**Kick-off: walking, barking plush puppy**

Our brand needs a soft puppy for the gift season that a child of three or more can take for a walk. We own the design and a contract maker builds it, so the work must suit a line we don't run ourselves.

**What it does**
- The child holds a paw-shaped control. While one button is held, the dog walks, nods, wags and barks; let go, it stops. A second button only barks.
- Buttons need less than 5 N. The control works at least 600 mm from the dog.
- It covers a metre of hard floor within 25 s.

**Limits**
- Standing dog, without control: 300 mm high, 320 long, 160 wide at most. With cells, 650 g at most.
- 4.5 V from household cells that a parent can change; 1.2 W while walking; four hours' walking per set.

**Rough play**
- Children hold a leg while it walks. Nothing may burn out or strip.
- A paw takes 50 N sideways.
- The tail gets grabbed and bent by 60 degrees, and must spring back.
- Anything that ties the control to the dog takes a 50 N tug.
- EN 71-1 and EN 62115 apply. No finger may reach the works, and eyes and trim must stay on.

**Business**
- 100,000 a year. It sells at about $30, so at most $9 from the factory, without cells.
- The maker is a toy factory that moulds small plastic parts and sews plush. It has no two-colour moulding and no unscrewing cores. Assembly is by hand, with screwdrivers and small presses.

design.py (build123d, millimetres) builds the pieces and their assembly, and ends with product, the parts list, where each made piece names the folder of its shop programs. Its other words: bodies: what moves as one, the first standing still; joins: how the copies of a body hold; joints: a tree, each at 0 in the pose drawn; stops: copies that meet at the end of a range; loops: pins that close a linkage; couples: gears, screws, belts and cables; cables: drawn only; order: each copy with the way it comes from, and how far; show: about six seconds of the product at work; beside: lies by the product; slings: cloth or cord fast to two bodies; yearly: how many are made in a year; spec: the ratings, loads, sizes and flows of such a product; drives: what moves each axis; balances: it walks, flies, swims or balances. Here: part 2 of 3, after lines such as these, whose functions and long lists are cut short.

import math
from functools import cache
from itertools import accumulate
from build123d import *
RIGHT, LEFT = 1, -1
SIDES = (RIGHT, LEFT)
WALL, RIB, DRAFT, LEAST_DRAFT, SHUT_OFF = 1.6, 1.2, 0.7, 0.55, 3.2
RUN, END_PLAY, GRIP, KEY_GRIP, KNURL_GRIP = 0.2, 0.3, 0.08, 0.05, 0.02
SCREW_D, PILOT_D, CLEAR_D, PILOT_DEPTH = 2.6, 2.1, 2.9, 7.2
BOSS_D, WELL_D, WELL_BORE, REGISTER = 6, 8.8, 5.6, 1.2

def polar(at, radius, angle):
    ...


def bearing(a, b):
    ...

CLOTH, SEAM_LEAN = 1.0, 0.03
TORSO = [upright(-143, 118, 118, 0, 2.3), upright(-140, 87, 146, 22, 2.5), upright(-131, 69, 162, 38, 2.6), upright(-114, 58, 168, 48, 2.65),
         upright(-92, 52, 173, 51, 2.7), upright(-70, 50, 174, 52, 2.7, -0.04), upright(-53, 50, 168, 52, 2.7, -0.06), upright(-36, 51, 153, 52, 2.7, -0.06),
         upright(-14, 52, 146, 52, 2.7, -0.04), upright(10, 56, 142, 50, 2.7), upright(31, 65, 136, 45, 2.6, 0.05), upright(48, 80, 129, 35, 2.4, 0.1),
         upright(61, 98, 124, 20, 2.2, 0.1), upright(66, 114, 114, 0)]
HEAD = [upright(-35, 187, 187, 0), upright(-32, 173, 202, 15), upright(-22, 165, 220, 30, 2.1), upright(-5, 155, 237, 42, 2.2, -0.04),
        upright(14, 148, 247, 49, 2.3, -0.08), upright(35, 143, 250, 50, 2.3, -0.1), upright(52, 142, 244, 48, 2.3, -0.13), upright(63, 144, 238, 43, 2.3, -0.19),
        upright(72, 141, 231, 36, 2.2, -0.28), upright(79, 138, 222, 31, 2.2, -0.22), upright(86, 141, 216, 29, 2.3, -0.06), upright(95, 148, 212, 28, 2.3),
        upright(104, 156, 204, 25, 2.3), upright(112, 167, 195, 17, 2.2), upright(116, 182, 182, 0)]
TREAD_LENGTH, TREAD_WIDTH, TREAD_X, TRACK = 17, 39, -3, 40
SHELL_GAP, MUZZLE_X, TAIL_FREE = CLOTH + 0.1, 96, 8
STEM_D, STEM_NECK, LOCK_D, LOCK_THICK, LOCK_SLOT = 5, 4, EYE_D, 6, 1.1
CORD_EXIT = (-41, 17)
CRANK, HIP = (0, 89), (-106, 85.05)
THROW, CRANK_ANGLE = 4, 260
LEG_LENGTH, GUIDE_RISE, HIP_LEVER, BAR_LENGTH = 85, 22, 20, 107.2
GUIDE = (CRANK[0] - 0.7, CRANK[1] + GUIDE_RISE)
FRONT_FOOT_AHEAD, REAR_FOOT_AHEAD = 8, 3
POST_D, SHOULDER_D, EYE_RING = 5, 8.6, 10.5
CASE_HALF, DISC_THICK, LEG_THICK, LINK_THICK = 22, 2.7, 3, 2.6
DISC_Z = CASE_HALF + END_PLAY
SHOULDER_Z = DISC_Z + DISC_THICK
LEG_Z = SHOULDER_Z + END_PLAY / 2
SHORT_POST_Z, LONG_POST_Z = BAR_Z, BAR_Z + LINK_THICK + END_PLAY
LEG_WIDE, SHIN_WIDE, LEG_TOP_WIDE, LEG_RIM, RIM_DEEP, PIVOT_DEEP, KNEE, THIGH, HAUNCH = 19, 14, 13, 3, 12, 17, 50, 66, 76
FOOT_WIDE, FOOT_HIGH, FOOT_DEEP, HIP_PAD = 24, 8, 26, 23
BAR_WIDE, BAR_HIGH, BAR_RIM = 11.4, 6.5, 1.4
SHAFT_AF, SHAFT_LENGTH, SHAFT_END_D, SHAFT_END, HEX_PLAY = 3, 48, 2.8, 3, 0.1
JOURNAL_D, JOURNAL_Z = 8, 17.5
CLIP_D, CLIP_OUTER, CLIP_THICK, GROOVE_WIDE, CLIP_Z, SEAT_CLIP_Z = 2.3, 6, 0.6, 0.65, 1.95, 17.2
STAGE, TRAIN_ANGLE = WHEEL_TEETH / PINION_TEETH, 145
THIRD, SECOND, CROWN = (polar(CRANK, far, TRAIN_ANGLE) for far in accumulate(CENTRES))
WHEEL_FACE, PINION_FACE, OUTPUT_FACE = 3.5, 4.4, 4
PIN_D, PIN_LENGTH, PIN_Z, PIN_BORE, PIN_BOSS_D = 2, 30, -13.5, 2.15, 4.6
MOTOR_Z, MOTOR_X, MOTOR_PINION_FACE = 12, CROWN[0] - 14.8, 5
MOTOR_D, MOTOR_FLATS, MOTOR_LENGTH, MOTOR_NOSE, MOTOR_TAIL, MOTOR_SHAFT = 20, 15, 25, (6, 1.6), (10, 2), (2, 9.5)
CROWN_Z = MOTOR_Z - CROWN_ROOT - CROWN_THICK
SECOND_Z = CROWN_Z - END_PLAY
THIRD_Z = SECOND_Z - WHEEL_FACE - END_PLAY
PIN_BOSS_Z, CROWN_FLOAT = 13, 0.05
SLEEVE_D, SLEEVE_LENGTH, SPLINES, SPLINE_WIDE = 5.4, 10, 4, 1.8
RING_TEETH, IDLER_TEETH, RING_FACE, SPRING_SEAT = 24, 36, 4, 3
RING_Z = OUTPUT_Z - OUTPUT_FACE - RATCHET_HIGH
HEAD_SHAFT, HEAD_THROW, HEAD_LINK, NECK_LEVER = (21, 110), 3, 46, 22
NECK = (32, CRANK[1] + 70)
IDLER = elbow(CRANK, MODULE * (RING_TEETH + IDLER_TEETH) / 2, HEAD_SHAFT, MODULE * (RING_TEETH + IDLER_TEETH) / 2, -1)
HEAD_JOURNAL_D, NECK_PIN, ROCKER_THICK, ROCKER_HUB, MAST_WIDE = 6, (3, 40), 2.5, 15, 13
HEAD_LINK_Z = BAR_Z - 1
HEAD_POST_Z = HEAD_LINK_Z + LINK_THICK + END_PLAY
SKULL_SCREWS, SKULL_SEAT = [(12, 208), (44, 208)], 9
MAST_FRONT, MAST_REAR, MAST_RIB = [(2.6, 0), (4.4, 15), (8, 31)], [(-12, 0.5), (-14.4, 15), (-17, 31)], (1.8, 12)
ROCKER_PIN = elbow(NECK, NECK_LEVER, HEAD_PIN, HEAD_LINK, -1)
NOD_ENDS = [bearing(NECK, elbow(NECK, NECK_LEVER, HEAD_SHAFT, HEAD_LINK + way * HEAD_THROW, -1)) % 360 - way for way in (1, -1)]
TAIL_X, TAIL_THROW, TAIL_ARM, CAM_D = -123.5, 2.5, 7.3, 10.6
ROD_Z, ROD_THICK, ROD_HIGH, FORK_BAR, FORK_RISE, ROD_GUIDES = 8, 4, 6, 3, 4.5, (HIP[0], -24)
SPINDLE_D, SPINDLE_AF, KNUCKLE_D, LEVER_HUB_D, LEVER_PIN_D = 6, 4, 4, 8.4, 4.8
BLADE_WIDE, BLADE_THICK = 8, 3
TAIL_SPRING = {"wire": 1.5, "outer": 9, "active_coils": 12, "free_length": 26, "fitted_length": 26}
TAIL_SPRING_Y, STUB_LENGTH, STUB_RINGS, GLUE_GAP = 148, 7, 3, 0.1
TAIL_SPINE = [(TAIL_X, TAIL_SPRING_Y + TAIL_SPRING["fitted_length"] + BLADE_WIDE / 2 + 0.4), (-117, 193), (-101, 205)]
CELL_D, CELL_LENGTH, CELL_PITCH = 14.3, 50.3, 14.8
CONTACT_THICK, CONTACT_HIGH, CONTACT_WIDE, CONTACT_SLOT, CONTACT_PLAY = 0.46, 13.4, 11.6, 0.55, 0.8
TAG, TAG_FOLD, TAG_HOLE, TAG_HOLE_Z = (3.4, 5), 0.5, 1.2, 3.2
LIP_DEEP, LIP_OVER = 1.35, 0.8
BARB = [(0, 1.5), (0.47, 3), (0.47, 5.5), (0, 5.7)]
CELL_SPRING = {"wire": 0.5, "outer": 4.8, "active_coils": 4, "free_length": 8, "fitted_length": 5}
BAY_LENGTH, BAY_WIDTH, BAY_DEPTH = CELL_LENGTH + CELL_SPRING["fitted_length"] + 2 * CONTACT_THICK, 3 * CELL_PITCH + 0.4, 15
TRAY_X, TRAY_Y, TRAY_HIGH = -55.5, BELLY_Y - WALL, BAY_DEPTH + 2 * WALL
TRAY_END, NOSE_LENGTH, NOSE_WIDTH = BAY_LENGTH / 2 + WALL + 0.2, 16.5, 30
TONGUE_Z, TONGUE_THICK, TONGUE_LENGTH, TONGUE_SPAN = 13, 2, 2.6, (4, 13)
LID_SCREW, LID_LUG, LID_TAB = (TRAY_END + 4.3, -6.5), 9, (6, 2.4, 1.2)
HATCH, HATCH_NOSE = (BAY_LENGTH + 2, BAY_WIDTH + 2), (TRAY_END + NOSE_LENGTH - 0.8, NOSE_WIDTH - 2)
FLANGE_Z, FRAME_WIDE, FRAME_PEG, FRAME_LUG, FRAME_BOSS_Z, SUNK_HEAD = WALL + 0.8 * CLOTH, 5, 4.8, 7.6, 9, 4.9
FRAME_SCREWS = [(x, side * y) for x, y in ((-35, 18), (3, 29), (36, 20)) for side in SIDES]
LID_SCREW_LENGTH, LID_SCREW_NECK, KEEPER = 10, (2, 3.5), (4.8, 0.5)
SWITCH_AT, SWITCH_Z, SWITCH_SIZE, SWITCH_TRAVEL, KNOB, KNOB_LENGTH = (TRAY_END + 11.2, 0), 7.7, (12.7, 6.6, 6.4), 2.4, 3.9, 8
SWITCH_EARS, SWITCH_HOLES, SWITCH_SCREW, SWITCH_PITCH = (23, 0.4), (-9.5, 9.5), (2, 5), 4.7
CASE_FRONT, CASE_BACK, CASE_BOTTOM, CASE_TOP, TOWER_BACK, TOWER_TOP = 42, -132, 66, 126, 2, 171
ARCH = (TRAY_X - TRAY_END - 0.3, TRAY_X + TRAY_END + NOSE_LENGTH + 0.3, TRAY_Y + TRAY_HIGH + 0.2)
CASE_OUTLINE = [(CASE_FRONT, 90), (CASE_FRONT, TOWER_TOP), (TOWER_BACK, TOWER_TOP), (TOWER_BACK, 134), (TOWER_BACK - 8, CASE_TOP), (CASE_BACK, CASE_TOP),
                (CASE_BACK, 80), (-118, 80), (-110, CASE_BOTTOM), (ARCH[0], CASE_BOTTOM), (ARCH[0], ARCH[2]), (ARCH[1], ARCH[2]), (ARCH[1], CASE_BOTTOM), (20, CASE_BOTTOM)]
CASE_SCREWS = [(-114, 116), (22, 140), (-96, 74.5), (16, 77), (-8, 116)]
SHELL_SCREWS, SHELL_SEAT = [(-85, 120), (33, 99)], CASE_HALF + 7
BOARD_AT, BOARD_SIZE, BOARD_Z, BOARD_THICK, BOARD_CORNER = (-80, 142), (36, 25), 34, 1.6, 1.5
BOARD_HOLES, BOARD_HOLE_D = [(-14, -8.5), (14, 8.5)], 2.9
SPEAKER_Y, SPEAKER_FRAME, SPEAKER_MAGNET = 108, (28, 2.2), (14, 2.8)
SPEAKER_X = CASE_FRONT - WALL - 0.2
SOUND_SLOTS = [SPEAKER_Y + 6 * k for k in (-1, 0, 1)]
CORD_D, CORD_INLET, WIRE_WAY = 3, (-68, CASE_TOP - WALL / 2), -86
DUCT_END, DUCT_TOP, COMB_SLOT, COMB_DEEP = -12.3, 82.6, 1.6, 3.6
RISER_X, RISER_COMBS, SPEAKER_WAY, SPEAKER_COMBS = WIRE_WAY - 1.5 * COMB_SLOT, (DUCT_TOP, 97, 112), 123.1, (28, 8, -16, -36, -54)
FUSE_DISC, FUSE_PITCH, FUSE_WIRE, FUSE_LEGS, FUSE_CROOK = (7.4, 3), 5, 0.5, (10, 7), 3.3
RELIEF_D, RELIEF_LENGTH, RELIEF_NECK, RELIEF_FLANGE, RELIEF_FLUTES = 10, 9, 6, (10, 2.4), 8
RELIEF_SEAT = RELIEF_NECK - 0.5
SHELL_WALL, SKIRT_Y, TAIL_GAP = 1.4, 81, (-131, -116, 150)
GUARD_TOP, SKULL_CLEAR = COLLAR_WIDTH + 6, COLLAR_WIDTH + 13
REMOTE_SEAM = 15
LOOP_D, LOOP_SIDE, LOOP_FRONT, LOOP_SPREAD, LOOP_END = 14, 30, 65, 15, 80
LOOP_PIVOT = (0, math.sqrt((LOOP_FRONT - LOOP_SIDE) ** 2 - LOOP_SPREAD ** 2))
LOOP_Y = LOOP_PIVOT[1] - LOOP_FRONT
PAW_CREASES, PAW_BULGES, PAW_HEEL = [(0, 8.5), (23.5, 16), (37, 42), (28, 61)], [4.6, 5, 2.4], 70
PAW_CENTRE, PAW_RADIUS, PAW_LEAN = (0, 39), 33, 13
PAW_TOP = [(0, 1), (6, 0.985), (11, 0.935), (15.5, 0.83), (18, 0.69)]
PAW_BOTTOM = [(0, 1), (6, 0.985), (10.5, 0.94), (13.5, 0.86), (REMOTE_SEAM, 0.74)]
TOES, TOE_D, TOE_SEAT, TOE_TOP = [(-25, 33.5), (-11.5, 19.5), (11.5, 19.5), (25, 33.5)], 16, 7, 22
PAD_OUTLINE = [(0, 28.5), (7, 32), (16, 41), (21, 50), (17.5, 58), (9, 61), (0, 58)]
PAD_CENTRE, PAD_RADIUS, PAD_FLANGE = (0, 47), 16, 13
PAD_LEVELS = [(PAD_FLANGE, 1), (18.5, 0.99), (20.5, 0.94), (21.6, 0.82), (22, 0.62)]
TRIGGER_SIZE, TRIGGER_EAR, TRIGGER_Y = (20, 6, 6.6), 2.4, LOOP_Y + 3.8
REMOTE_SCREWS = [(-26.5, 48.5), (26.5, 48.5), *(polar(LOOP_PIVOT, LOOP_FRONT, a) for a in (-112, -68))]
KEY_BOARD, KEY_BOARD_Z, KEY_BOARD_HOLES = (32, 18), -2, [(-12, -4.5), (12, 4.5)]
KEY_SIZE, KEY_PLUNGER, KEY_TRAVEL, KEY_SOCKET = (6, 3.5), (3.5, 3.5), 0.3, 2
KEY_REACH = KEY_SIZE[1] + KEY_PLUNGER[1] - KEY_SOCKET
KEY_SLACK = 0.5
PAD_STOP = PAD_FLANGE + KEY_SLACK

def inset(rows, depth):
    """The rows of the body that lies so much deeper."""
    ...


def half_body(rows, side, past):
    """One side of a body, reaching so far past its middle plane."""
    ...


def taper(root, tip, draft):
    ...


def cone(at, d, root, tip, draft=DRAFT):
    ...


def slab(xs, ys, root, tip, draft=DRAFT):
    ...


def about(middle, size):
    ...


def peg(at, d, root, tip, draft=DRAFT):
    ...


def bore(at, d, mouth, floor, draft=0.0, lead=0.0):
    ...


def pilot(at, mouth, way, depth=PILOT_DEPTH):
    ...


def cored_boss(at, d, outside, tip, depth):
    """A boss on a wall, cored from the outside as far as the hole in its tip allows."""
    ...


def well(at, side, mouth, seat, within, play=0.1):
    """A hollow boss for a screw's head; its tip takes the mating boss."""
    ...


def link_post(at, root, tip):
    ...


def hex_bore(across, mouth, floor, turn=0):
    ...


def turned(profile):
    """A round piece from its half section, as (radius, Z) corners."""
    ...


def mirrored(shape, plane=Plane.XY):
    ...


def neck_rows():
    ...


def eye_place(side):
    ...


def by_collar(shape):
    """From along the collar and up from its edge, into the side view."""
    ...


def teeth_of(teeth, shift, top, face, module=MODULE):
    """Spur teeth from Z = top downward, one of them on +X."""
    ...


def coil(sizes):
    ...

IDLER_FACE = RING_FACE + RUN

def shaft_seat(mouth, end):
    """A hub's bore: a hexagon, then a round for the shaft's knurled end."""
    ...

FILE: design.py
def make_head_gear():
    end, seat = -SHAFT_LENGTH / 2 - RING_Z, -9
    with BuildPart() as gear:
        teeth_of(RING_TEETH, 0, 0, RING_FACE)
        peg((0, 0), HEAD_JOURNAL_D + 1.4, 0, END_PLAY - JOURNAL_Z - RING_Z)
        peg((0, 0), HEAD_JOURNAL_D, 0, end, 0)
        chamfer(gear.edges().sort_by(Axis.Z)[0], 0.3)
        bore((0, 0), 4, 0, seat, DRAFT)
        shaft_seat(seat, end)
    return gear.part


def make_head_spacer():
    """Stands between the head gear and the right wall, and keeps the head shaft in."""
    length = JOURNAL_Z - END_PLAY - RING_Z
    with BuildPart() as spacer:
        peg((0, 0), JOURNAL_D + 2, 0, -RIB, 0)
        peg((0, 0), 6.4, 0, -length, LEAST_DRAFT)
        bore((0, 0), 3.8, 0, -length, LEAST_DRAFT, lead=0.3)
    return spacer.part


def make_hex_shaft():
    with BuildPart() as shaft:
        Cylinder(SHAFT_END_D / 2, SHAFT_LENGTH)
        chamfer(shaft.edges().filter_by(GeomType.CIRCLE), 0.3)
        with BuildSketch():
            RegularPolygon(SHAFT_AF / 2, 6, major_radius=False)
        extrude(amount=SHAFT_LENGTH / 2 - SHAFT_END, both=True)
        for ends in [(side * z, side * (z - GROOVE_WIDE)) for side in SIDES for z in (CLIP_Z, SEAT_CLIP_Z)]:
            add(cone((0, 0), CLIP_OUTER, *ends, 0) - cone((0, 0), CLIP_D, *ends, 0), mode=Mode.SUBTRACT)
    return shaft.part


# ---- Cranks, legs and links


def offset_wheel(throw, tip, shoulder=0):
    """Z is from the gearbox's middle; the hub runs in its wall."""
    with BuildPart() as wheel:
        peg((0, 0), 2 * (throw + 4), DISC_Z, SHOULDER_Z, 0)
        peg((0, 0), JOURNAL_D, DISC_Z, JOURNAL_Z, 0)
        chamfer(wheel.edges().sort_by(Axis.Z)[0], 0.3)
        if shoulder:
            peg((throw, 0), shoulder, DISC_Z, HEAD_LINK_Z - END_PLAY / 2)
        link_post((throw, 0), DISC_Z, tip)
        shaft_seat(JOURNAL_Z, SHAFT_LENGTH / 2)
    return wheel.part


def make_crank_disc():
    return offset_wheel(THROW, LONG_POST_Z)


def make_head_wheel():
    return offset_wheel(HEAD_THROW, HEAD_POST_Z, 7)


def leg_outline(ahead, top, inset_=0.0):
    foot = CLOTH - LEG_LENGTH
    levels = [(ahead + TREAD_X, TREAD_LENGTH / 4, foot), (ahead, FOOT_WIDE / 2, foot + FOOT_HIGH / 2), (ahead, FOOT_WIDE / 2, foot + 2 * FOOT_HIGH),
              (0, SHIN_WIDE / 2, foot + KNEE), (0, LEG_WIDE / 2, foot + HAUNCH), (0, LEG_WIDE / 2, top)]
    with BuildSketch() as outline:
        Polygon(*[(x + half, y) for x, half, y in levels], *[(x - half, y) for x, half, y in levels[::-1]], align=None)
        if inset_:
            offset(amount=-inset_, kind=Kind.INTERSECTION)
    return outline.sketch


def leg(front):
    """A channel on its pivot, Z from its inner face; its rims deepen into the foot, and one runs on past the side bar to the top."""
    top, ahead, deep = (GUIDE_RISE + THROW, FRONT_FOOT_AHEAD, PIVOT_DEEP) if front else (HIP_LEVER, REAR_FOOT_AHEAD, RIM_DEEP + 1)
    shoulder = top + LEG_RIM + 1
    with BuildPart() as bone:
        extrude(leg_outline(ahead, shoulder), FOOT_DEEP, dir=(0, 0, 1), taper=0.6)
        extrude(Pos(0, 0, LEG_THICK) * leg_outline(ahead, shoulder, LEG_RIM), FOOT_DEEP, dir=(0, 0, 1), taper=-0.6, mode=Mode.SUBTRACT)
        with BuildSketch(Plane.YZ):
            Polygon((KNEE - LEG_LENGTH, RIM_DEEP), (THIGH - LEG_LENGTH, RIM_DEEP), (HAUNCH - LEG_LENGTH, deep), (6, deep), (top, LEG_THICK), (shoulder + 1, LEG_THICK), (shoulder + 1, FOOT_DEEP),
                    (2 * FOOT_HIGH - LEG_LENGTH, FOOT_DEEP), align=None)
        extrude(amount=FOOT_WIDE, both=True, mode=Mode.SUBTRACT)
        with BuildSketch():
            SlotCenterPoint((0, top / 2), (0, top), LEG_TOP_WIDE)
        extrude(amount=LEG_THICK)
        bore((0, 0), POST_D + RUN, 0, LEG_THICK, lead=0.3)
        # The side bar's way through one rim
        xs, low = ((-LEG_WIDE, 0), -7) if front else ((0, LEG_WIDE), 9)
        add(slab(xs, (low, shoulder), FOOT_DEEP, LEG_THICK, 10) & slab(xs, (-LEG_LENGTH, shoulder), FOOT_DEEP, 0, 0), mode=Mode.SUBTRACT)
        if front:
            with BuildSketch():
                SlotCenterPoint((0, GUIDE_RISE), (0, top + END_PLAY), POST_D + RUN)
            extrude(amount=LEG_THICK, mode=Mode.SUBTRACT)
        else:
            link_post((0, HIP_LEVER), 0, LONG_POST_Z - LEG_Z)
    return bone.part


def make_front_leg_right():
    return leg(True)


def make_rear_leg_right():
    return leg(False)


def make_side_bar():
    with BuildPart() as bar:
        with BuildSketch():
            SlotCenterPoint((BAR_LENGTH / 2, 0), (0, 0), BAR_WIDE)
        extrude(amount=BAR_HIGH, taper=LEAST_DRAFT)
        with BuildSketch(Plane.XY.offset(LINK_THICK)):
            SlotCenterPoint((BAR_LENGTH / 2, 0), (0, 0), BAR_WIDE - 2 * BAR_RIM)
        extrude(amount=BAR_HIGH, taper=-LEAST_DRAFT, mode=Mode.SUBTRACT)
        add(slab((EYE_RING / 2, BAR_LENGTH - EYE_RING / 2), about(0, BAR_WIDE - 2 * BAR_RIM), LINK_THICK, WALL, 0), mode=Mode.SUBTRACT)
        for x in (0, BAR_LENGTH):
            bore((x, 0), POST_D + RUN, 0, LINK_THICK, lead=0.3)
    return bar.part


def make_head_link():
    with BuildPart() as link:
        with BuildSketch():
            with Locations((HEAD_LINK / 2, 0)):
                Rectangle(HEAD_LINK, 7)
            with Locations((0, 0), (HEAD_LINK, 0)):
                Circle(EYE_RING / 2)
        extrude(amount=LINK_THICK)
        for x in (0, HEAD_LINK):
            bore((x, 0), POST_D + RUN, 0, LINK_THICK, lead=0.3)
    return link.part


def make_neck_rocker():
    """A bell crank on the neck pin: its lever takes the head link, its mast carries the skull."""
    half, lever, (thick, deep) = ROCKER_THICK / 2, (ROCKER_PIN[0] - NECK[0], ROCKER_PIN[1] - NECK[1]), MAST_RIB
    ends = [(x - NECK[0], y - NECK[1]) for x, y in SKULL_SCREWS]
    rear, front = [*MAST_REAR, ends[0]], [*MAST_FRONT, ends[1]]
    zigzag = [(0, 0), rear[1], front[2], rear[3], front[3]]
    ribs = [(rear[0], (0, 0)), (rear[1], front[1]), *(pair for line in (rear, front, zigzag) for pair in zip(line, line[1:]))]
    with BuildPart() as rocker:
        for side in SIDES:
            for a, b in ribs:
                add(Pos(*a) * slab((0, math.dist(a, b)), about(0, thick), 0, side * deep).rotate(Axis.Z, bearing(a, b)))
            for at in (*MAST_FRONT[1:], *MAST_REAR):
                peg(at, thick + 0.8, 0, side * deep)
            # Toward the top the ribs pass under the skull's wells
            with BuildSketch(Plane.YZ):
                low, top = SKULL_SEAT - REGISTER - 0.4, ends[0][1]
                Polygon((MAST_FRONT[2][1], side * deep), (top - 6, side * low), (top + 6, side * low), (top + 6, side * deep), align=None)
            extrude(amount=2 * NECK_LEVER, both=True, mode=Mode.SUBTRACT)
        with BuildSketch():
            Circle(MAST_WIDE / 2)
            SlotCenterPoint((lever[0] / 2, lever[1] / 2), lever, 11)
        extrude(amount=half, both=True)
        with BuildSketch():
            Polygon(*front, *rear[::-1], align=None)
        extrude(amount=thick / 2, both=True)
        peg(lever, 7.6, half, HEAD_LINK_Z - END_PLAY / 2)
        link_post(lever, half, HEAD_POST_Z)
        # The lever is a deep channel, against the twist of its long post
        add(slab((0, NECK_LEVER), about(0, 6.8), half, ROCKER_HUB - 1).rotate(Axis.Z, bearing((0, 0), lever)))
        add(slab((4.2, NECK_LEVER), (-1, 2), -ROCKER_HUB, ROCKER_HUB - 1 - WALL).rotate(Axis.Z, bearing((0, 0), lever)), mode=Mode.SUBTRACT)
        bore(lever, 4.4, -half, HEAD_POST_Z - PILOT_DEPTH - WALL, DRAFT)
        for side in SIDES:
            peg((0, 0), 7, 0, side * ROCKER_HUB)
            bore((0, 0), NECK_PIN[0] + RUN, side * ROCKER_HUB, 0, 0.5, lead=0.3)
            for end in ends:
                peg(end, BOSS_D, 0, side * SKULL_SEAT)
                pilot(end, side * SKULL_SEAT, -side, SKULL_SEAT - 1)
    return rocker.part


def make_tail_cam():
    """Z is from the rod's middle; the flange keeps the rod in its guides, and a clip and the hub keep the cam in its place."""
    flange, top, hub = -ROD_THICK / 2 - RUN, ROD_THICK / 2 - 3 * RUN, JOURNAL_Z - 2 * RUN - ROD_Z
    with BuildPart() as cam:
        peg((0, 0), CAM_D + 2 * TAIL_THROW + 1.4, flange, flange - RIB, 0)
        peg((0, -TAIL_THROW), CAM_D, flange, top, 0)
        peg((0, 0), SLEEVE_D, top, hub, LEAST_DRAFT)
        bore((0, -TAIL_THROW - 2.1), 3, top, flange, DRAFT)
        peg((0, 0), SLEEVE_D, flange - RIB, CLIP_Z - ROD_Z, 0)
        hex_bore(SHAFT_AF + HEX_PLAY, CLIP_Z - ROD_Z, top + 1, CRANK_ANGLE)
        bore((0, 0), 3.65, hub, top + 1, LEAST_DRAFT)
    return cam.part


def make_tail_rod():
    """A fork round the cam, and an eye for the tail lever's knuckle."""
    gap, drop, end = (CAM_D + RUN) / 2, CAM_D / 2 + TAIL_THROW + END_PLAY, TAIL_X - CRANK[0]
    with BuildPart() as rod:
        with BuildSketch() as outline:
            Polygon((gap + FORK_BAR, FORK_RISE), (gap, FORK_RISE), (gap, -drop), (-gap, -drop), (-gap, FORK_RISE), (-gap - FORK_BAR, FORK_RISE), (-gap - FORK_BAR, ROD_HIGH / 2),
                    (end + 8, ROD_HIGH / 2), (end + 8, -ROD_HIGH / 2), (-gap - FORK_BAR, -ROD_HIGH / 2), (-gap - FORK_BAR, -drop - FORK_BAR), (gap + FORK_BAR, -drop - FORK_BAR), align=None)
            fillet(outline.vertices().filter_by(lambda v: v.Y < -drop + 0.1), 1.5)
            with Locations((end + 2.4, 0)):
                RectangleRounded(12.4, ROD_HIGH + 5, 1.5)
            with Locations((end, 0)):
                Rectangle(KNUCKLE_D + RUN, ROD_HIGH + 0.6, mode=Mode.SUBTRACT)
            with Locations((end + 5.4, 0)):
                RectangleRounded(2.4, ROD_HIGH - 1, 0.6, mode=Mode.SUBTRACT)
        extrude(amount=ROD_THICK / 2, both=True)
    return rod.part


LEVER_FOOT = 80 - CRANK[1]


def make_tail_lever():
    """Z is up the spindle, from the crank's height; the arm points along -Y."""
    with BuildPart() as lever:
        with BuildSketch(Plane.XY.offset(-ROD_HIGH / 2)):
            Circle(LEVER_HUB_D / 2)
            with Locations((0, -TAIL_ARM / 2)):
                Rectangle(2.2, TAIL_ARM)
            with Locations((0, -TAIL_ARM)):
                Circle(KNUCKLE_D / 2)
        extrude(amount=ROD_HIGH)
        peg((0, 0), LEVER_HUB_D, 0, LEVER_FOOT + WALL + END_PLAY, 0)
        peg((0, 0), LEVER_PIN_D, 0, LEVER_FOOT - 1, 0)
        hex_bore(SPINDLE_AF - GRIP, ROD_HIGH / 2, -5)
        bore((0, 0), 2.4, LEVER_FOOT - 1, -5)
    return lever.part


def tail_blade(thick=BLADE_THICK):
    with BuildPart() as blade:
        with BuildSketch(Plane.XY.offset(BLADE_THICK / 2)):
            for a, b in zip(TAIL_SPINE, TAIL_SPINE[1:]):
                SlotCenterPoint(((a[0] + b[0]) / 2, (a[1] + b[1]) / 2), b, BLADE_WIDE)
        extrude(amount=-thick)
    return blade.part


def stub(way):
    """The half section of a ringed stub for the tail's spring, from the rim of its flange to its axis; epoxy fills the grooves and the coils."""
    r = TAIL_SPRING["outer"] / 2 - TAIL_SPRING["wire"] - GLUE_GAP
    foot, pitch = TAIL_SPRING_Y + (way < 0) * TAIL_SPRING["fitted_length"], TAIL_SPRING["free_length"] / (TAIL_SPRING["active_coils"] + 2)
    rings = [(r - sunk, (k + part) * pitch + 0.6) for k in range(STUB_RINGS) for sunk, part in ((0, 0), (0.5, 0.35), (0, 0.7))]
    outline = [(TAIL_SPRING["outer"] / 2, -RIB), (TAIL_SPRING["outer"] / 2, 0), (r, 0), *rings, (r, STUB_LENGTH - 0.5), (r - 0.5, STUB_LENGTH), (0, STUB_LENGTH)]
    return [(x, foot + way * y) for x, y in outline]


def on_spindle(outline):
    with BuildSketch(Plane.XY.shift_origin((TAIL_X, 0, 0))) as half:
        Polygon(*outline, align=None)
    revolve(half.sketch, Axis((TAIL_X, 0, 0), (0, 1, 0)))


def flutes(ys):
    """They thin the section, and key a stub's epoxy against turning."""
    for side in SIDES:
        add(slab(about(TAIL_X, 1.4), ys, side * SPINDLE_D, side * BLADE_THICK / 2, 3), mode=Mode.SUBTRACT)


def make_tail_core():
    """The fluted spindle; its collar and the lever's hub shut it in between the gearbox's walls."""
    foot, collar, r = CRANK[1] + ROD_HIGH / 2, CASE_TOP - WALL - END_PLAY, SPINDLE_D / 2
    with BuildPart() as core:
        on_spindle([(0, foot), (r, foot), (r, collar - 3), (r + RIB, collar - 1.4), (r + RIB, collar), (r, collar), (r, TAIL_SPRING_Y - 2 * RIB), *stub(1)])
        with BuildSketch(Plane((TAIL_X, foot, 0), x_dir=(1, 0, 0), z_dir=(0, -1, 0))):
            RegularPolygon(SPINDLE_AF / 2, 6, major_radius=False)
        extrude(amount=ROD_HIGH / 2 + 4.5)
        flutes((foot + 1, TAIL_SPRING_Y + STUB_LENGTH + 1))
    return core.part


def make_tail_blade():
    """Carries the tail's filling."""
    with BuildPart() as blade:
        add(tail_blade())
        on_spindle([(0, TAIL_SPINE[0][1] + 1), (1, TAIL_SPINE[0][1] + 1), *stub(-1)][::-1])
        flutes((TAIL_SPRING_Y, TAIL_SPINE[0][1] + 1))
    return blade.part


def make_tail_spring():
    return coil(TAIL_SPRING)


# ---- Gearbox halves


def case_block(inset_, side, depth):
    with BuildSketch() as outline:
        Polygon(*CASE_OUTLINE, align=None)
        fillet(outline.vertices().filter_by(lambda v: not ARCH[0] - 1 < v.X < ARCH[1] + 1), 3)
        if inset_:
            offset(amount=-inset_, kind=Kind.INTERSECTION)
    return Solid.extrude_taper(outline.sketch.face() if side == RIGHT else -outline.sketch.face(), (0, 0, side * depth), DRAFT)


def across(x, y, d, length, way):
    return Solid.make_cylinder(d / 2, length, Plane(Vector(x, y, 0) - Vector(way) * length / 2, z_dir=way))


def case_notches(side):
    """Openings in the rim: sound slots, the mast's slot, the tray's slots, ways for tags and leads."""
    def notch(xs, ys, deep):
        return slab(xs, ys, -side * 0.5, side * deep, SHUT_OFF)
    tongue = about(TRAY_Y + TONGUE_Z + TONGUE_THICK / 2, TONGUE_THICK + 0.1)
    floor, front = (ARCH[2] - 1, ARCH[2] + WALL + 1), (CASE_FRONT - WALL - 1, CASE_FRONT + 1)
    return [*(notch(front, about(y, 2), 10) for y in SOUND_SLOTS),
            notch((NECK[0] + MAST_REAR[1][0] - 4, CASE_FRONT + 1), (NECK[1] + 6, TOWER_TOP + 1), MAST_RIB[1] + 0.6),
            *[notch(about(WIRE_WAY, 4 * COMB_SLOT + 1), (CASE_TOP - WALL - 1, CASE_TOP + 1), COMB_DEEP)] * (side == RIGHT),
            notch((ARCH[0] - WALL - 1, ARCH[0] + 1), tongue, TONGUE_SPAN[1] + RUN), notch((ARCH[1] - 1, ARCH[1] + WALL + 1), tongue, NOSE_WIDTH / 2 + RUN),
            *(notch(about(TRAY_X + end * (BAY_LENGTH - TAG[1]) / 2, TAG[1] + 0.8), floor, CELL_PITCH + 3) for end in SIDES), notch(about(TRAY_X + SWITCH_AT[0] - 2.4, 5), floor, 8),
            across(TAIL_X, CASE_TOP - WALL / 2, SPINDLE_D + RUN, WALL + 2, (0, 1, 0)), across(TAIL_X, 80 + WALL / 2, LEVER_PIN_D + RUN, WALL + 2, (0, 1, 0)),
            across(*CORD_INLET, RELIEF_SEAT, WALL + 2, (0, 1, 0))]


def cradle(x, thick, ys, y, z, d, side, tip):
    """A rib across the case with a round-bottomed slot, open toward the rim."""
    rib_ = slab(about(x, thick), ys, side * (CASE_HALF - WALL / 2), tip, 0.5)
    slot = Pos(0, 0, z) * across(x, y, d, 6, (1, 0, 0))
    add(rib_.cut(slot, slab(about(x, 6), about(y, d - 0.01), tip - side, z, 1)) if side * (z - tip) > 0 else rib_.cut(slot))


def gearbox_half(side):
    outside, inside = side * CASE_HALF, side * (CASE_HALF - WALL / 2)
    pinion_ends = {CROWN: CROWN_Z - PINION_FACE + RUN - CROWN_FLOAT, SECOND: SECOND_Z - WHEEL_FACE - PINION_FACE, THIRD: THIRD_Z - WHEEL_FACE - PINION_FACE, IDLER: RING_Z - IDLER_FACE}
    whole, room = case_block(0, side, CASE_HALF), case_block(WALL, side, CASE_HALF - WALL)
    with BuildPart() as half:
        add(whole)
        add(room, mode=Mode.SUBTRACT)
        # Seats of the gear pins and the neck pin
        for at, end in pinion_ends.items():
            tip, floor = (PIN_BOSS_Z, PIN_Z + PIN_LENGTH + RUN) if side == RIGHT else (end - RUN, PIN_Z - RUN)
            cored_boss(at, PIN_BOSS_D, outside, tip, abs(floor - tip))
            bore(at, PIN_D + 0.05, tip, floor, lead=0.3)
        peg(NECK, 7, inside, side * (ROCKER_HUB + RUN))
        bore(NECK, NECK_PIN[0] + 0.05, side * (ROCKER_HUB + RUN), side * (NECK_PIN[1] / 2 + RUN), lead=0.3)
        # Bearings of the crankshaft and the head shaft
        for at, d in ((CRANK, JOURNAL_D), (HEAD_SHAFT, JOURNAL_D if side == RIGHT else HEAD_JOURNAL_D)):
            peg(at, d + 3, inside, side * JOURNAL_Z)
            bore(at, d + RUN, outside, side * JOURNAL_Z, lead=0.3)
        # A bulkhead behind the hip and a rib behind the guide post; the duct, and the combs
        add(slab(about(HIP[0], WALL), (CASE_BOTTOM + WALL / 2, CASE_TOP - WALL / 2), inside, 0, 0.5))
        add(slab(about(GUIDE[0], RIB), (CRANK[1] + 5.3, CASE_TOP + 3.6), inside, outside / 2, 0.5))
        add([slab((HIP[0], DUCT_END + RIB / 2), about(DUCT_TOP, RIB), inside, 0, 0.5), slab(about(DUCT_END, RIB), (ARCH[2] + WALL / 2, DUCT_TOP), inside, 0, 0.5)])
        comb = COMB_SLOT + 2 * RIB
        for at, size, slot in [((RISER_X, y), (comb, RIB), (COMB_SLOT, 4)) for y in RISER_COMBS] + [((x, SPEAKER_WAY), (RIB, comb), (4, COMB_SLOT)) for x in SPEAKER_COMBS]:
            add(slab(*map(about, at, size), inside, 0, 0.5))
            if side == RIGHT:
                add(slab(*map(about, at, slot), 0, COMB_DEEP, 1), mode=Mode.SUBTRACT)
        # Posts for the legs, ribbed behind; pads that the legs lean on; posts for the torso shell
        for x, y, wide in ((HIP[0], HIP[1] + HIP_PAD, LEG_TOP_WIDE), (HIP[0] + 2, CASE_BOTTOM + 1.4, 8), (GUIDE[0], CASE_BOTTOM + 1.4, LEG_TOP_WIDE)):
            add(slab(about(x, wide), about(y, WALL), outside, side * SHOULDER_Z))
        for at, aside in ((GUIDE, -2), (HIP, 2)):
            add(slab(about(at[0], 28), about(at[1] + aside, RIB), inside, side * (CASE_HALF - WALL - 5), 0.5))
            peg(at, SHOULDER_D, outside, side * SHOULDER_Z)
            link_post(at, outside, side * SHORT_POST_Z)
        for at in SHELL_SCREWS:
            peg(at, BOSS_D, outside, side * SHELL_SEAT)
            pilot(at, side * SHELL_SEAT, -side)
        cradle(SPEAKER_X - SPEAKER_FRAME[1] - 0.75, RIB, about(SPEAKER_Y, 22), SPEAKER_Y, 0, SPEAKER_MAGNET[0] + RUN, side, 0)
        if side == RIGHT:
            for x, (d, _) in ((MOTOR_X + 0.75, MOTOR_NOSE), (MOTOR_X - MOTOR_LENGTH - 0.75, MOTOR_TAIL)):
                cradle(x, RIB, about(CROWN[1], d + 7), CROWN[1], MOTOR_Z, d + 0.1, side, MOTOR_Z - 4)
            for at, top in ((SECOND, SECOND_Z), (THIRD, THIRD_Z)):
                peg(polar(at, 3, TRAIN_ANGLE - 90), 2.4, inside, top + RUN)
            add(slab(about(ROD_GUIDES[1], WALL), (DUCT_TOP, CRANK[1] + ROD_HIGH), inside, ROD_Z - ROD_THICK / 2, 0.5))
            for x in ROD_GUIDES:
                add(slab(about(x, 4), about(CRANK[1], ROD_HIGH + RUN), 0, ROD_Z + ROD_THICK / 2 + RUN, 0.5), mode=Mode.SUBTRACT)
            for at in CASE_SCREWS:
                cored_boss(at, BOSS_D, outside, -REGISTER, PILOT_DEPTH)
                pilot(at, -REGISTER, side)
            # The ends of this slot stop a forced nod
            with BuildSketch(Plane.XY.offset(outside)):
                SlotArc(Edge.make_circle(NECK_LEVER, Plane((*NECK, 0)), *NOD_ENDS), 8.4)
            extrude(amount=-WALL, mode=Mode.SUBTRACT)
        else:
            for x in (MOTOR_X - 6, MOTOR_X - MOTOR_LENGTH + 6):
                add(slab(about(x, RIB), about(CROWN[1], 11), inside, MOTOR_Z - MOTOR_FLATS / 2, 0.5))
            add(slab(about(ROD_GUIDES[0], RIB), about(CRANK[1], ROD_HIGH - 1), 0, ROD_Z - ROD_THICK / 2 - RUN, 0.5))
            for k, at in enumerate(CASE_SCREWS):
                well(at, side, outside, -REGISTER, whole, (0.1, 0.2)[k] if k < 2 else 0.4)
        add(case_notches(side), mode=Mode.SUBTRACT)
    return half.part


def make_gearbox_right():
    return gearbox_half(RIGHT)


def make_gearbox_left():
    return gearbox_half(LEFT)


# ---- Torso shells and skull
SHELL_OUT = 70

def shell_form(rows, depth, past):
    return half_body(inset(rows, SHELL_GAP + depth), RIGHT, past)


def torso_shape(depth, past):
    return shell_form(TORSO, depth, past) + shell_form(neck_rows(), depth, past)


def skull_shape(depth, past):
    return shell_form(HEAD, depth, past) - slab((MUZZLE_X - depth, 140), (100, 260), SHELL_OUT, -3)


def torso_openings(side):
    """Open below for the legs and the tray, above for the head and the tail, in front for the sound; the cord is laid into a slot on the left."""
    cord = by_collar(slab(about(CORD_EXIT[0], CORD_D), (CORD_EXIT[1] - 1.5 * CORD_D, GUARD_TOP + 5), SHELL_OUT, 8, SHUT_OFF))
    return [slab((-160, 80), (30, SKIRT_Y), SHELL_OUT, -3, SHUT_OFF), by_collar(slab((-70, 70), (GUARD_TOP + 2, 60), SHELL_OUT, -3, SHUT_OFF)),
            slab(TAIL_GAP[:2], (TAIL_GAP[2], 200), SHELL_OUT, -3, SHUT_OFF), *(slab((58, 80), about(y, 1.2), SHELL_OUT, -3, SHUT_OFF) for y in SOUND_SLOTS[:2]), *[cord] * (side == LEFT)]


def skull_openings():
    eye = tuple((eye_place(RIGHT) * Pos(0, 0, -4)).position)[:2]
    return [by_collar(slab((-120, 120), (-80, SKULL_CLEAR), SHELL_OUT, -3, SHUT_OFF)), cone(eye, LOCK_D + 2, SHELL_OUT, -3, SHUT_OFF)]


def shell(shape, openings, screws, seat):
    with BuildPart() as half:
        add(shape(0, 0.5))
        add(shape(SHELL_WALL, 1.5), mode=Mode.SUBTRACT)
        add(slab((-200, 200), (0, 300), 0, -5, 0), mode=Mode.SUBTRACT)
        add(openings, mode=Mode.SUBTRACT)
        within = shape(SHELL_WALL / 2, 1)
        for at in screws:
            well(at, RIGHT, SHELL_OUT, seat, within, 0.2)
    return half.part


def torso_shell(side):
    """Either shell, drawn as a right one."""
    return shell(torso_shape, torso_openings(side), SHELL_SCREWS, SHELL_SEAT)


def make_torso_shell_right():
    """It carries the main board, whose plugs lie open when the left shell is off."""
    within = shell_form(TORSO, SHELL_WALL / 2, 1)
    with BuildPart() as half:
        add(torso_shell(RIGHT))
        for (x, y), depth in zip(BOARD_HOLES, (PILOT_DEPTH, 12)):
            at = (BOARD_AT[0] + x, BOARD_AT[1] - y)
            add(cone(at, BOSS_D, SHELL_OUT, BOARD_Z) & within)
            pilot(at, BOARD_Z, 1, depth)
    return half.part


@cache
def make_skull_right():
    return shell(skull_shape, skull_openings(), SKULL_SCREWS, SKULL_SEAT)


def make_torso_shell_left():
    return mirrored(torso_shell(LEFT))


def make_skull_left():
    return mirrored(make_skull_right())


def make_front_leg_left():
    return mirrored(leg(True))


def make_rear_leg_left():
    return mirrored(leg(False))


# ---- Battery tray and lid


def contact_spans(end):
    """The plates on the front (1) or rear (-1) wall, as (middle, width): a link across two cells, and a terminal."""
    return [(end * CELL_PITCH / 2, CELL_PITCH + CONTACT_WIDE), (-end * CELL_PITCH, CONTACT_WIDE)]


def nose_pocket():
    return slab((TRAY_END + 0.2, TRAY_END + NOSE_LENGTH - WALL), about(0, NOSE_WIDTH - 2 * WALL - 0.4), TRAY_HIGH + 1, 2 * WALL)


def hatch(grown):
    """The outline of the bay's lip and of the pad under the switch, so much larger."""
    with BuildSketch() as outline:
        RectangleRounded(HATCH[0] + 2 * grown, HATCH[1] + 2 * grown, 1 + grown)
        with Locations((HATCH_NOSE[0] / 2, 0)):
            RectangleRounded(HATCH_NOSE[0] + 2 * grown, HATCH_NOSE[1] + 2 * grown, 1 + grown)
    return outline.sketch


def frame_outline():
    rim = hatch(FRAME_WIDE)
    with BuildSketch() as outline:
        add(rim)
        with Locations(*FRAME_SCREWS):
            Circle(FRAME_LUG / 2)
        with Locations((FRAME_SCREWS[0][0], 0)):
            Rectangle(FRAME_LUG, 2 * FRAME_SCREWS[0][1])
    return outline.sketch


def lid_lug(grown):
    with BuildSketch() as lug:
        SlotCenterPoint((TRAY_END, LID_SCREW[1]), LID_SCREW, LID_LUG + 2 * grown)
    return lug.sketch


def make_battery_tray():
    floor, front, flange = WALL + BAY_DEPTH, TRAY_END + NOSE_LENGTH, FLANGE_Z + WALL
    with BuildPart() as tray:
        extrude(Pos(0, 0, WALL) * hatch(0), FLANGE_Z - WALL)
        extrude(Pos(0, 0, FLANGE_Z) * frame_outline(), WALL)
        less = taper(flange, TRAY_HIGH, DRAFT)
        for xs, wide in (((-TRAY_END, TRAY_END), BAY_WIDTH + 2 * WALL + 0.4), ((0, front), NOSE_WIDTH)):
            add(slab((xs[0] + less, xs[1] - less), about(0, wide - 2 * less), flange, TRAY_HIGH))
        # Tongues that slide into the gearbox halves, and pockets for the lid's tabs
        add(slab((front - 1, front + TONGUE_LENGTH), about(0, NOSE_WIDTH - 1), TONGUE_Z, TONGUE_Z + TONGUE_THICK, 0))
        for side in SIDES:
            add(slab((1 - TRAY_END, -TRAY_END - TONGUE_LENGTH), [side * y for y in TONGUE_SPAN], TONGUE_Z, TONGUE_Z + TONGUE_THICK, 0))
            add(slab((0, -HATCH[0] / 2 - LID_TAB[1] - RUN), about(side * CELL_PITCH / 2, LID_TAB[0] + 2 * RUN), WALL, WALL + LID_TAB[2] + END_PLAY, 0), mode=Mode.SUBTRACT)
        add([slab(about(0, BAY_LENGTH), about(0, BAY_WIDTH), 0, floor, LEAST_DRAFT), nose_pocket()], mode=Mode.SUBTRACT)
        # Lips that hold the contacts, slots for their tags, and ribs between the cells
        for end in SIDES:
            wall = end * BAY_LENGTH / 2
            edge = CELL_PITCH + CONTACT_WIDE / 2 - LIP_OVER
            for ys in ((-BAY_WIDTH / 2 - 0.5, -edge), (edge, BAY_WIDTH / 2 + 0.5), about(-end * CELL_PITCH / 2, CELL_PITCH - CONTACT_WIDE + 2 * LIP_OVER)):
                add(slab((wall + end * 0.5, wall - end * LIP_DEEP), ys, floor, floor - CONTACT_HIGH / 2, LEAST_DRAFT))
            for middle, wide in contact_spans(end):
                add(slab((wall, wall - end * CONTACT_SLOT), about(middle, wide + CONTACT_PLAY), floor - CONTACT_HIGH, floor, LEAST_DRAFT), mode=Mode.SUBTRACT)
                add(slab((wall, wall - end * RIB), about(middle, TAG[0] + 0.4), floor, TRAY_HIGH, 0), mode=Mode.SUBTRACT)
            add(slab(about(0, 36), about(end * CELL_PITCH / 2, RIB), floor, floor - 4))
        # Bosses of the frame's screws, of the lid's and of the switch's, and the knob's slot
        for at in FRAME_SCREWS:
            peg(at, BOSS_D, flange, FRAME_BOSS_Z)
            pilot(at, FLANGE_Z, 1, FRAME_BOSS_Z - FLANGE_Z)
        peg(LID_SCREW, BOSS_D, 2 * WALL, LID_SCREW_LENGTH + 1 + RIB)
        bore(LID_SCREW, KEEPER[0] + 2 * RUN, WALL, WALL + KEEPER[1] + RUN)
        pilot(LID_SCREW, WALL + KEEPER[1] + RUN, 1, LID_SCREW_LENGTH - WALL)
        for y in SWITCH_HOLES:
            peg((SWITCH_AT[0], y), 2.2 * SWITCH_SCREW[0], 2 * WALL, SWITCH_Z)
            bore((SWITCH_AT[0], y), 0.76 * SWITCH_SCREW[0], SWITCH_Z, SWITCH_Z - SWITCH_SCREW[1] - RUN, LEAST_DRAFT, lead=0.2)
        add(slab(about(SWITCH_AT[0], KNOB + 0.8), about(SWITCH_AT[1], KNOB + SWITCH_TRAVEL + 0.8), WALL, 2 * WALL, 0), mode=Mode.SUBTRACT)
    return tray.part


def make_battery_lid():
    """Its tabs hook over the belly frame."""
    with BuildPart() as lid:
        with BuildSketch():
            RectangleRounded(*HATCH, 1)
        extrude(amount=WALL)
        extrude(lid_lug(0), WALL)
        bore(LID_SCREW, CLEAR_D, 0, WALL)
        for side in SIDES:
            add(slab(about(-HATCH[0] / 2, 2 * LID_TAB[1]), about(side * CELL_PITCH / 2, LID_TAB[0]), WALL, WALL + LID_TAB[2], 0))
            add(slab(about(0, BAY_LENGTH - 12), about(side * (BAY_WIDTH / 2 - 0.7), RIB), WALL, WALL + 1.5))
    return lid.part


def make_belly_frame():
    """Its pegs pass through the cloth and seat on the flange, so that the screws draw up on plastic."""
    with BuildPart() as frame:
        extrude(frame_outline(), WALL)
        chamfer(frame.edges().group_by(Axis.Z)[0], 0.6)
        extrude(hatch(END_PLAY), WALL, mode=Mode.SUBTRACT)
        for at in FRAME_SCREWS:
            peg(at, FRAME_PEG, WALL, FLANGE_Z, 0)
            bore(at, CLEAR_D, 0, FLANGE_Z, lead=(SUNK_HEAD - CLEAR_D) / 2 + 0.1)
    return frame.part


def contact(wide, lead_hole, folded=True):
    """A plate with a barb on each edge; Y runs from the tray's floor toward its mouth, and its tag is folded toward +Z."""
    with BuildPart() as plate:
        with BuildSketch():
            with Locations((0, CONTACT_HIGH / 2)):
                RectangleRounded(wide, CONTACT_HIGH, 1)
            for side in SIDES:
                Polygon(*[(side * (wide / 2 + x), y) for x, y in BARB[::side]], align=None)
        extrude(amount=CONTACT_THICK)
        back = -WALL - CONTACT_THICK
        if folded:
            with BuildSketch(Plane.YZ) as tag:
                Polygon((0, 0), (0, CONTACT_THICK), (-WALL, CONTACT_THICK), (-WALL, TAG[1]), (back, TAG[1]), (back, 0), align=None)
                for corner, radius in (((-WALL, CONTACT_THICK), TAG_FOLD), ((back, 0), TAG_FOLD + CONTACT_THICK)):
                    fillet(tag.vertices().sort_by_distance(corner)[0], radius)
            extrude(amount=TAG[0] / 2, both=True)
        else:
            add(slab(about(0, TAG[0]), (0, unfolded(TAG[1])), 0, CONTACT_THICK, 0))
        if lead_hole:
            at, along = ((0, -WALL, TAG_HOLE_Z), (0, 1, 0)) if folded else ((0, unfolded(TAG_HOLE_Z), 0), (0, 0, 1))
            with Locations(Plane(at, z_dir=along)):
                Cylinder(TAG_HOLE / 2, 3 * CONTACT_THICK + 1, mode=Mode.SUBTRACT)
    return plate.part


def unfolded(z):
    """The Y at which a place on the folded tag lies in the flat."""
    return TAG_FOLD - WALL - math.pi / 2 * (TAG_FOLD + CONTACT_THICK / 2) - (z - TAG_FOLD - CONTACT_THICK)


def make_link_contact():
    return contact(CELL_PITCH + CONTACT_WIDE, False)


def make_terminal():
    return contact(CONTACT_WIDE, True)


def make_cell_spring():
    return coil(CELL_SPRING)


# ---- Boards


def board(size, holes):
    with BuildPart() as laminate:
        with BuildSketch():
            RectangleRounded(*size, BOARD_CORNER)
            with Locations(*holes):
                Circle(BOARD_HOLE_D / 2, mode=Mode.SUBTRACT)
        extrude(amount=BOARD_THICK)
    return laminate.part


# JST PH sockets on the main board, of two, four and three pins so that no plug fits another: first pin, and the way of the row
SOCKETS, SOCKET_PITCH = {"battery": ((5, 8.6), 180), "drive": ((14, 1.5), 270), "remote": ((5.5, -8.2), 180)}, 2
# Each pair of leads: its socket, and the pins of its plus and minus; then the lead holes of the remote's board
PLUGS = {"battery": ("battery", 0, 1), "motor": ("drive", 0, 1), "speaker": ("drive", 3, 2), "remote": ("remote", 0, 2)}
CORD_HOLES, TRIGGER_HOLES = [(-3, 6.5), (3, 6.5)], [(-6, -6.5), (6, -6.5)]


def make_main_board():
    return board(BOARD_SIZE, BOARD_HOLES)


def make_remote_board():
    return board(KEY_BOARD, KEY_BOARD_HOLES)


# ---- Remote


def scaled(point, centre, size, z):
    return (centre[0] + (point[0] - centre[0]) * size, centre[1] + (point[1] - centre[1]) * size, z)


def paw(side, wall=0.0):
    levels, wires = PAW_TOP if side > 0 else PAW_BOTTOM, []
    lobes = [(a, polar(((a[0] + b[0]) / 2, (a[1] + b[1]) / 2), bulge, bearing(a, b) - 90), b) for a, b, bulge in zip(PAW_CREASES, PAW_CREASES[1:], PAW_BULGES)]
    lobes += [tuple((-x, y) for x, y in lobe[::-1]) for lobe in lobes[::-1]]
    lobes.insert(len(PAW_BULGES), (PAW_CREASES[-1], (0, PAW_HEEL), lobes[len(PAW_BULGES)][0]))
    for z, size in levels:
        high, centre = z / levels[-1][0], Pos(0, PAW_LEAN * (1 - size) * (side > 0))
        size -= wall / PAW_RADIUS * math.sqrt(1 - 0.9 * high ** 6)
        wires.append(centre * Wire([Edge.make_three_point_arc(*(scaled(p, PAW_CENTRE, size, side * (z - wall * high ** 3 if z else -wall / 2)) for p in lobe)) for lobe in lobes]))
    return Solid.make_loft(wires)


def loop(side, wall=0.0):
    joint = bearing(LOOP_PIVOT, (LOOP_SPREAD, 0))
    right = [polar((LOOP_SPREAD, 0), LOOP_SIDE, a) for a in (LOOP_END, 0, joint)]
    left = [(-x, y) for x, y in right]
    path = Wire([Edge.make_three_point_arc(*right), Edge.make_three_point_arc(right[2], (0, LOOP_Y), left[2]), Edge.make_three_point_arc(*left[::-1])])
    r, start = LOOP_D / 2 - wall, Plane((*right[0], 0), x_dir=polar((0, 0), 1, LOOP_END), z_dir=polar((0, 0), 1, LOOP_END - 90))
    low, up = -wall / 4, side * start.y_dir.Z
    arc = Edge.make_three_point_arc((-math.sqrt(r * r - low * low), up * low), (0, up * r), (math.sqrt(r * r - low * low), up * low))
    return Solid.sweep(start * Face(Wire([arc, Edge.make_line(arc @ 1, arc @ 0)])), path)


def heart(size, z):
    half = [scaled(p, PAD_CENTRE, size, z) for p in PAD_OUTLINE]
    return Wire([Edge.make_spline(points, [(way, 0.25, 0), (-way, -0.7, 0)]) for way, points in ((1, half), (-1, [(-x, y, z) for x, y, z in half]))])


def heart_prism(grown, low, high):
    return Solid.extrude(Face(heart(1 + grown / PAD_RADIUS, low)), (0, 0, high - low))


def remote_windows(side):
    """Notches in the seam for the trigger and the strain relief."""
    return [slab(about(0, TRIGGER_SIZE[0] + 2 * RUN), (TRIGGER_Y, TRIGGER_Y + 6), -side, side * (TRIGGER_SIZE[1] / 2 + RUN), SHUT_OFF),
            across(0, PAW_HEEL - 1, RELIEF_SEAT, 4, (0, 1, 0))]


def remote_shell(side):
    key_back = TRIGGER_Y - KEY_REACH
    in_paw, in_loop = paw(side, WALL / 2), loop(side, WALL / 2)
    with BuildPart() as half:
        add([paw(side), loop(side)])
        add([paw(side, WALL), loop(side, WALL)], mode=Mode.SUBTRACT)
        # Stops of the trigger's ears, and the seat of its switch
        for way in SIDES:
            add(slab([way * (TRIGGER_SIZE[0] / 2 + x) for x in (0, TRIGGER_EAR + 0.4)], (TRIGGER_Y + RIB + KEY_SLACK, TRIGGER_Y + RIB + 1.8), 0, side * 3.3, 0))
        add(slab(about(0, KEY_SIZE[0] + 2.6), (key_back - RIB, key_back + KEY_SIZE[1]), side * LOOP_D, 0) & in_loop)
        add(slab(about(0, KEY_SIZE[0] + (3 if side > 0 else 0.1)), (key_back, key_back + KEY_SIZE[1] + 1), 0, side * (KEY_SIZE[0] / 2 + 0.05), 0), mode=Mode.SUBTRACT)
        if side > 0:
            for at in TOES:
                add(cone(at, TOE_D + 0.7 + 2 * WALL, TOE_TOP, TOE_SEAT) & in_paw)
            add(Solid.make_loft([heart(1 + (RUN + RIB + taper(PAD_STOP, z, DRAFT)) / PAD_RADIUS, z) for z in (PAD_STOP, TOE_TOP)]) & in_paw)
            for at in TOES:
                bore(at, TOE_D + 0.3, TOE_TOP, TOE_SEAT - 0.01, DRAFT)
            add(Solid.make_loft([heart(1 + (RUN + taper(PAD_STOP, z, DRAFT)) / PAD_RADIUS, z) for z in (PAD_STOP - 0.5, TOE_TOP)]), mode=Mode.SUBTRACT)
            for at, within, depth in zip(REMOTE_SCREWS, (in_paw, in_paw, in_loop, in_loop), (13, 13, 6.9, 6.9)):
                add(cone(at, BOSS_D, TOE_TOP, 0.5) & within)
                peg(at, BOSS_D - 0.02, 0.5, -REGISTER)
                pilot(at, -REGISTER, 1, depth)
        else:
            for at, within in zip(REMOTE_SCREWS, (in_paw, in_paw, in_loop, in_loop)):
                well(at, side, -REMOTE_SEAM - 1, -REGISTER, within, 0.2)
            for x, y in KEY_BOARD_HOLES:
                at = (PAD_CENTRE[0] + x, PAD_CENTRE[1] + y)
                peg(at, BOSS_D, WALL / 2 - REMOTE_SEAM, KEY_BOARD_Z)
                pilot(at, KEY_BOARD_Z, -1, REMOTE_SEAM + KEY_BOARD_Z - WALL)
        add(remote_windows(side), mode=Mode.SUBTRACT)
    return half.part


def make_remote_top():
    return remote_shell(1)


def make_remote_bottom():
    return remote_shell(-1)


def make_toe():
    r, high = TOE_D / 2, TOE_TOP - TOE_SEAT
    with BuildPart() as toe:
        with BuildSketch(Plane.XZ):
            with BuildLine():
                Polyline((r - 0.1, high - r), (r, 0), (r + 0.7, 0), (r + 0.7, -RIB), (r - 1.35, -RIB), (r - 1.5, high - r))
                RadiusArc((r - 1.5, high - r), (0, high - 1.5), 1.5 - r)
                Line((0, high - 1.5), (0, high - 0.1))
                RadiusArc((0, high - 0.1), (r - 0.1, high - r), r - 0.1)
            make_face()
        revolve(axis=Axis.Z)
    return toe.part


def key_socket(at, mouth, floor):
    """Grips the plunger of a 6 x 6 tactile switch"""
    bore(at, KEY_PLUNGER[0] - KEY_GRIP, mouth, mouth + KEY_SOCKET, lead=0.3)
    bore(at, KEY_PLUNGER[0] - 1, mouth + KEY_SOCKET, floor, DRAFT)


def make_paw_pad():
    mouth = KEY_BOARD_Z + BOARD_THICK + KEY_REACH
    top = PAD_LEVELS[-1][0]
    with BuildPart() as pad:
        add(Solid.make_loft([heart(size, z) for z, size in PAD_LEVELS]))
        add(heart_prism(1, PAD_FLANGE - RIB, PAD_FLANGE))
        add(Pos(0, -0.4) * Solid.make_loft([heart(size - 1.6 / PAD_RADIUS, z) for z, size in ((PAD_FLANGE - 2, 1.01), (18, 0.985), (19.6, 0.94), (top - WALL, 0.78))]), mode=Mode.SUBTRACT)
        peg(PAD_CENTRE, KEY_PLUNGER[0] + 2, top - 1, mouth)
        key_socket(PAD_CENTRE, mouth, top - WALL)
    return pad.part


def make_trigger():
    """Z points into the loop."""
    long, high, proud = TRIGGER_SIZE
    with BuildPart() as trigger:
        add(slab(about(0, long + 2 * TRIGGER_EAR), about(0, high), 0, RIB, 0))
        for mode, wall, root in ((Mode.ADD, 0, RIB), (Mode.SUBTRACT, RIB, 0)):
            with BuildPart(mode=mode) as cap:
                with BuildSketch(Plane.XY.offset(root)):
                    SlotOverall(long - 2 * wall, high - 2 * wall - 0.1)
                extrude(amount=proud - wall - root, taper=1.5)
                fillet(cap.edges().group_by(Axis.Z)[-1], 2.5 - wall)
        add(slab(about(0, KEY_PLUNGER[0] + 2), about(0, 4.2), proud - RIB, 0))
        key_socket((0, 0), 0, proud - WALL)
    return trigger.part


RELIEF_GROOVE = WALL + 0.7


def make_strain_relief():
    """Moulded round the cord; Z points along it, from the shoulder."""
    flange, thick = RELIEF_FLANGE
    with BuildPart() as relief:
        add(turned([(CORD_D / 2, RELIEF_LENGTH), (RELIEF_D / 2 - 1, RELIEF_LENGTH), (RELIEF_D / 2 - 0.4, RELIEF_LENGTH - 0.6), (RELIEF_D / 2, 0), (RELIEF_NECK / 2, 0), (RELIEF_NECK / 2, -RELIEF_GROOVE),
                    (flange / 2, -RELIEF_GROOVE), (flange / 2, -RELIEF_GROOVE - thick), (CORD_D / 2, -RELIEF_GROOVE - thick)]))
        with PolarLocations(RELIEF_D / 2 + 1, RELIEF_FLUTES, 180 / RELIEF_FLUTES):
            Cylinder(1.7, RELIEF_LENGTH, align=(Align.CENTER, Align.CENTER, Align.MIN), mode=Mode.SUBTRACT)
    return relief.part


# ---- Bought parts


def make_motor():
    """130 size can, with its flats facing Y."""
    with BuildPart() as motor:
        with BuildSketch():
            Circle(MOTOR_D / 2)
            Rectangle(MOTOR_D, MOTOR_FLATS, mode=Mode.INTERSECT)
        extrude(amount=-MOTOR_LENGTH)
        peg((0, 0), MOTOR_NOSE[0], 0, MOTOR_NOSE[1], 0)
        peg((0, 0), MOTOR_TAIL[0], -MOTOR_LENGTH, -MOTOR_LENGTH - MOTOR_TAIL[1], 0)
        bore((0, 0), MOTOR_SHAFT[0] + 0.06, MOTOR_NOSE[1], -MOTOR_LENGTH)
        bore((0, 0), 13.2, -2, 5 - MOTOR_LENGTH)
    return motor.part


def make_motor_rotor():
    with BuildPart() as rotor:
        peg((0, 0), MOTOR_SHAFT[0], 0.2 - MOTOR_LENGTH, MOTOR_SHAFT[1], 0)
        peg((0, 0), 12.6, -2.2, 5.2 - MOTOR_LENGTH, 0)
    return rotor.part


def fuse():
    """The disc lies round Z, with its legs along X; the crook turns toward +Z."""
    (d, thick), (long, short) = FUSE_DISC, FUSE_LEGS
    with BuildPart() as part:
        Cylinder(d / 2, thick)
        fillet(part.edges().filter_by(GeomType.CIRCLE), 1)
        add([across(length / 2, side * FUSE_PITCH / 2, FUSE_WIRE, length, (1, 0, 0)) for side, length in zip(SIDES, (long + 0.1, short))])
        peg((long, FUSE_PITCH / 2), FUSE_WIRE + 0.1, -FUSE_WIRE, FUSE_CROOK, 0)
    return part.part


def make_battery_fuse():
    return fuse()


def make_motor_fuse():
    return fuse()


def make_speaker():
    (frame, thick), (magnet, deep) = SPEAKER_FRAME, SPEAKER_MAGNET
    return turned([(0, -0.4), (4, -0.4), (6, -1.2), (frame / 2 - 1.5, -0.4), (frame / 2 - 1.5, 0), (frame / 2, 0), (frame / 2, -thick), (magnet / 2, -thick), (magnet / 2, -thick - deep), (0, -thick - deep)])


def make_slide_switch():
    long, wide, high = SWITCH_SIZE
    with BuildPart() as switch:
        add([slab(about(0, long), about(0, wide), 0, high, 0), slab(about(0, SWITCH_EARS[0]), about(0, wide), 0, SWITCH_EARS[1], 0)])
        for x in SWITCH_HOLES:
            bore((x, 0), SWITCH_SCREW[0] + RUN, 0, SWITCH_EARS[1])
        add(slab(about(0, KNOB + SWITCH_TRAVEL), about(0, KNOB + 0.1), 0, 1, 0), mode=Mode.SUBTRACT)
        add(slab(about(0, KNOB + SWITCH_TRAVEL + 3), about(0, KNOB + 1.1), 0.5, 2.1, 0), mode=Mode.SUBTRACT)
        for k in (-1, 0, 1):
            add(slab(about(k * SWITCH_PITCH, 0.8), about(0, 2), high, high + 3, 0))
    return switch.part


def make_switch_knob():
    with BuildPart() as knob:
        add(slab(about(0, KNOB), about(0, KNOB), -KNOB_LENGTH, 1, 0))
        add(slab(about(0, KNOB + 2.6), about(0, KNOB + 1), 0.53, 2.07, 0))
    return knob.part


def make_tactile_switch():
    size, high = KEY_SIZE
    with BuildPart() as switch:
        add(slab(about(0, size), about(0, size), 0, high, 0))
        bore((0, 0), KEY_PLUNGER[0] + 0.1, high, high - 1)
        add(slab(about(0, KEY_PLUNGER[0] + 0.9), about(0, KEY_PLUNGER[0] + 0.9), high - 0.5, high - 1.5 - KEY_TRAVEL, 0), mode=Mode.SUBTRACT)
    return switch.part


def make_switch_plunger():
    high, (d, proud) = KEY_SIZE[1], KEY_PLUNGER
    with BuildPart() as plunger:
        peg((0, 0), d, high - 0.5, high + proud, 0)
        add(slab(about(0, d + 0.8), about(0, d + 0.8), high - 0.5, high - 1.5, 0))
    return plunger.part


def make_cell():
    r = CELL_D / 2
    return turned([(0, 0), (r - 0.4, 0), (r, 0.5), (r, CELL_LENGTH - 1.7), (r - 0.4, CELL_LENGTH - 1.2), (2.55, CELL_LENGTH - 1.2), (2.55, CELL_LENGTH), (0, CELL_LENGTH)])


def dowel(d, length):
    return turned([(0, 0), (0.4 * d, 0), (d / 2, 0.1 * d), (d / 2, length - 0.1 * d), (0.4 * d, length), (0, length)])


def make_gear_pin():
    return dowel(PIN_D, PIN_LENGTH)


def make_neck_pin():
    return dowel(*NECK_PIN)


def make_e_clip():
    """Open toward +X."""
    with BuildPart() as clip:
        peg((0, 0), CLIP_OUTER, 0, CLIP_THICK, 0)
        bore((0, 0), CLIP_D, 0, CLIP_THICK)
        add(slab((0, CLIP_OUTER), about(0, CLIP_D - 0.2), 0, CLIP_THICK, 0), mode=Mode.SUBTRACT)
    return clip.part
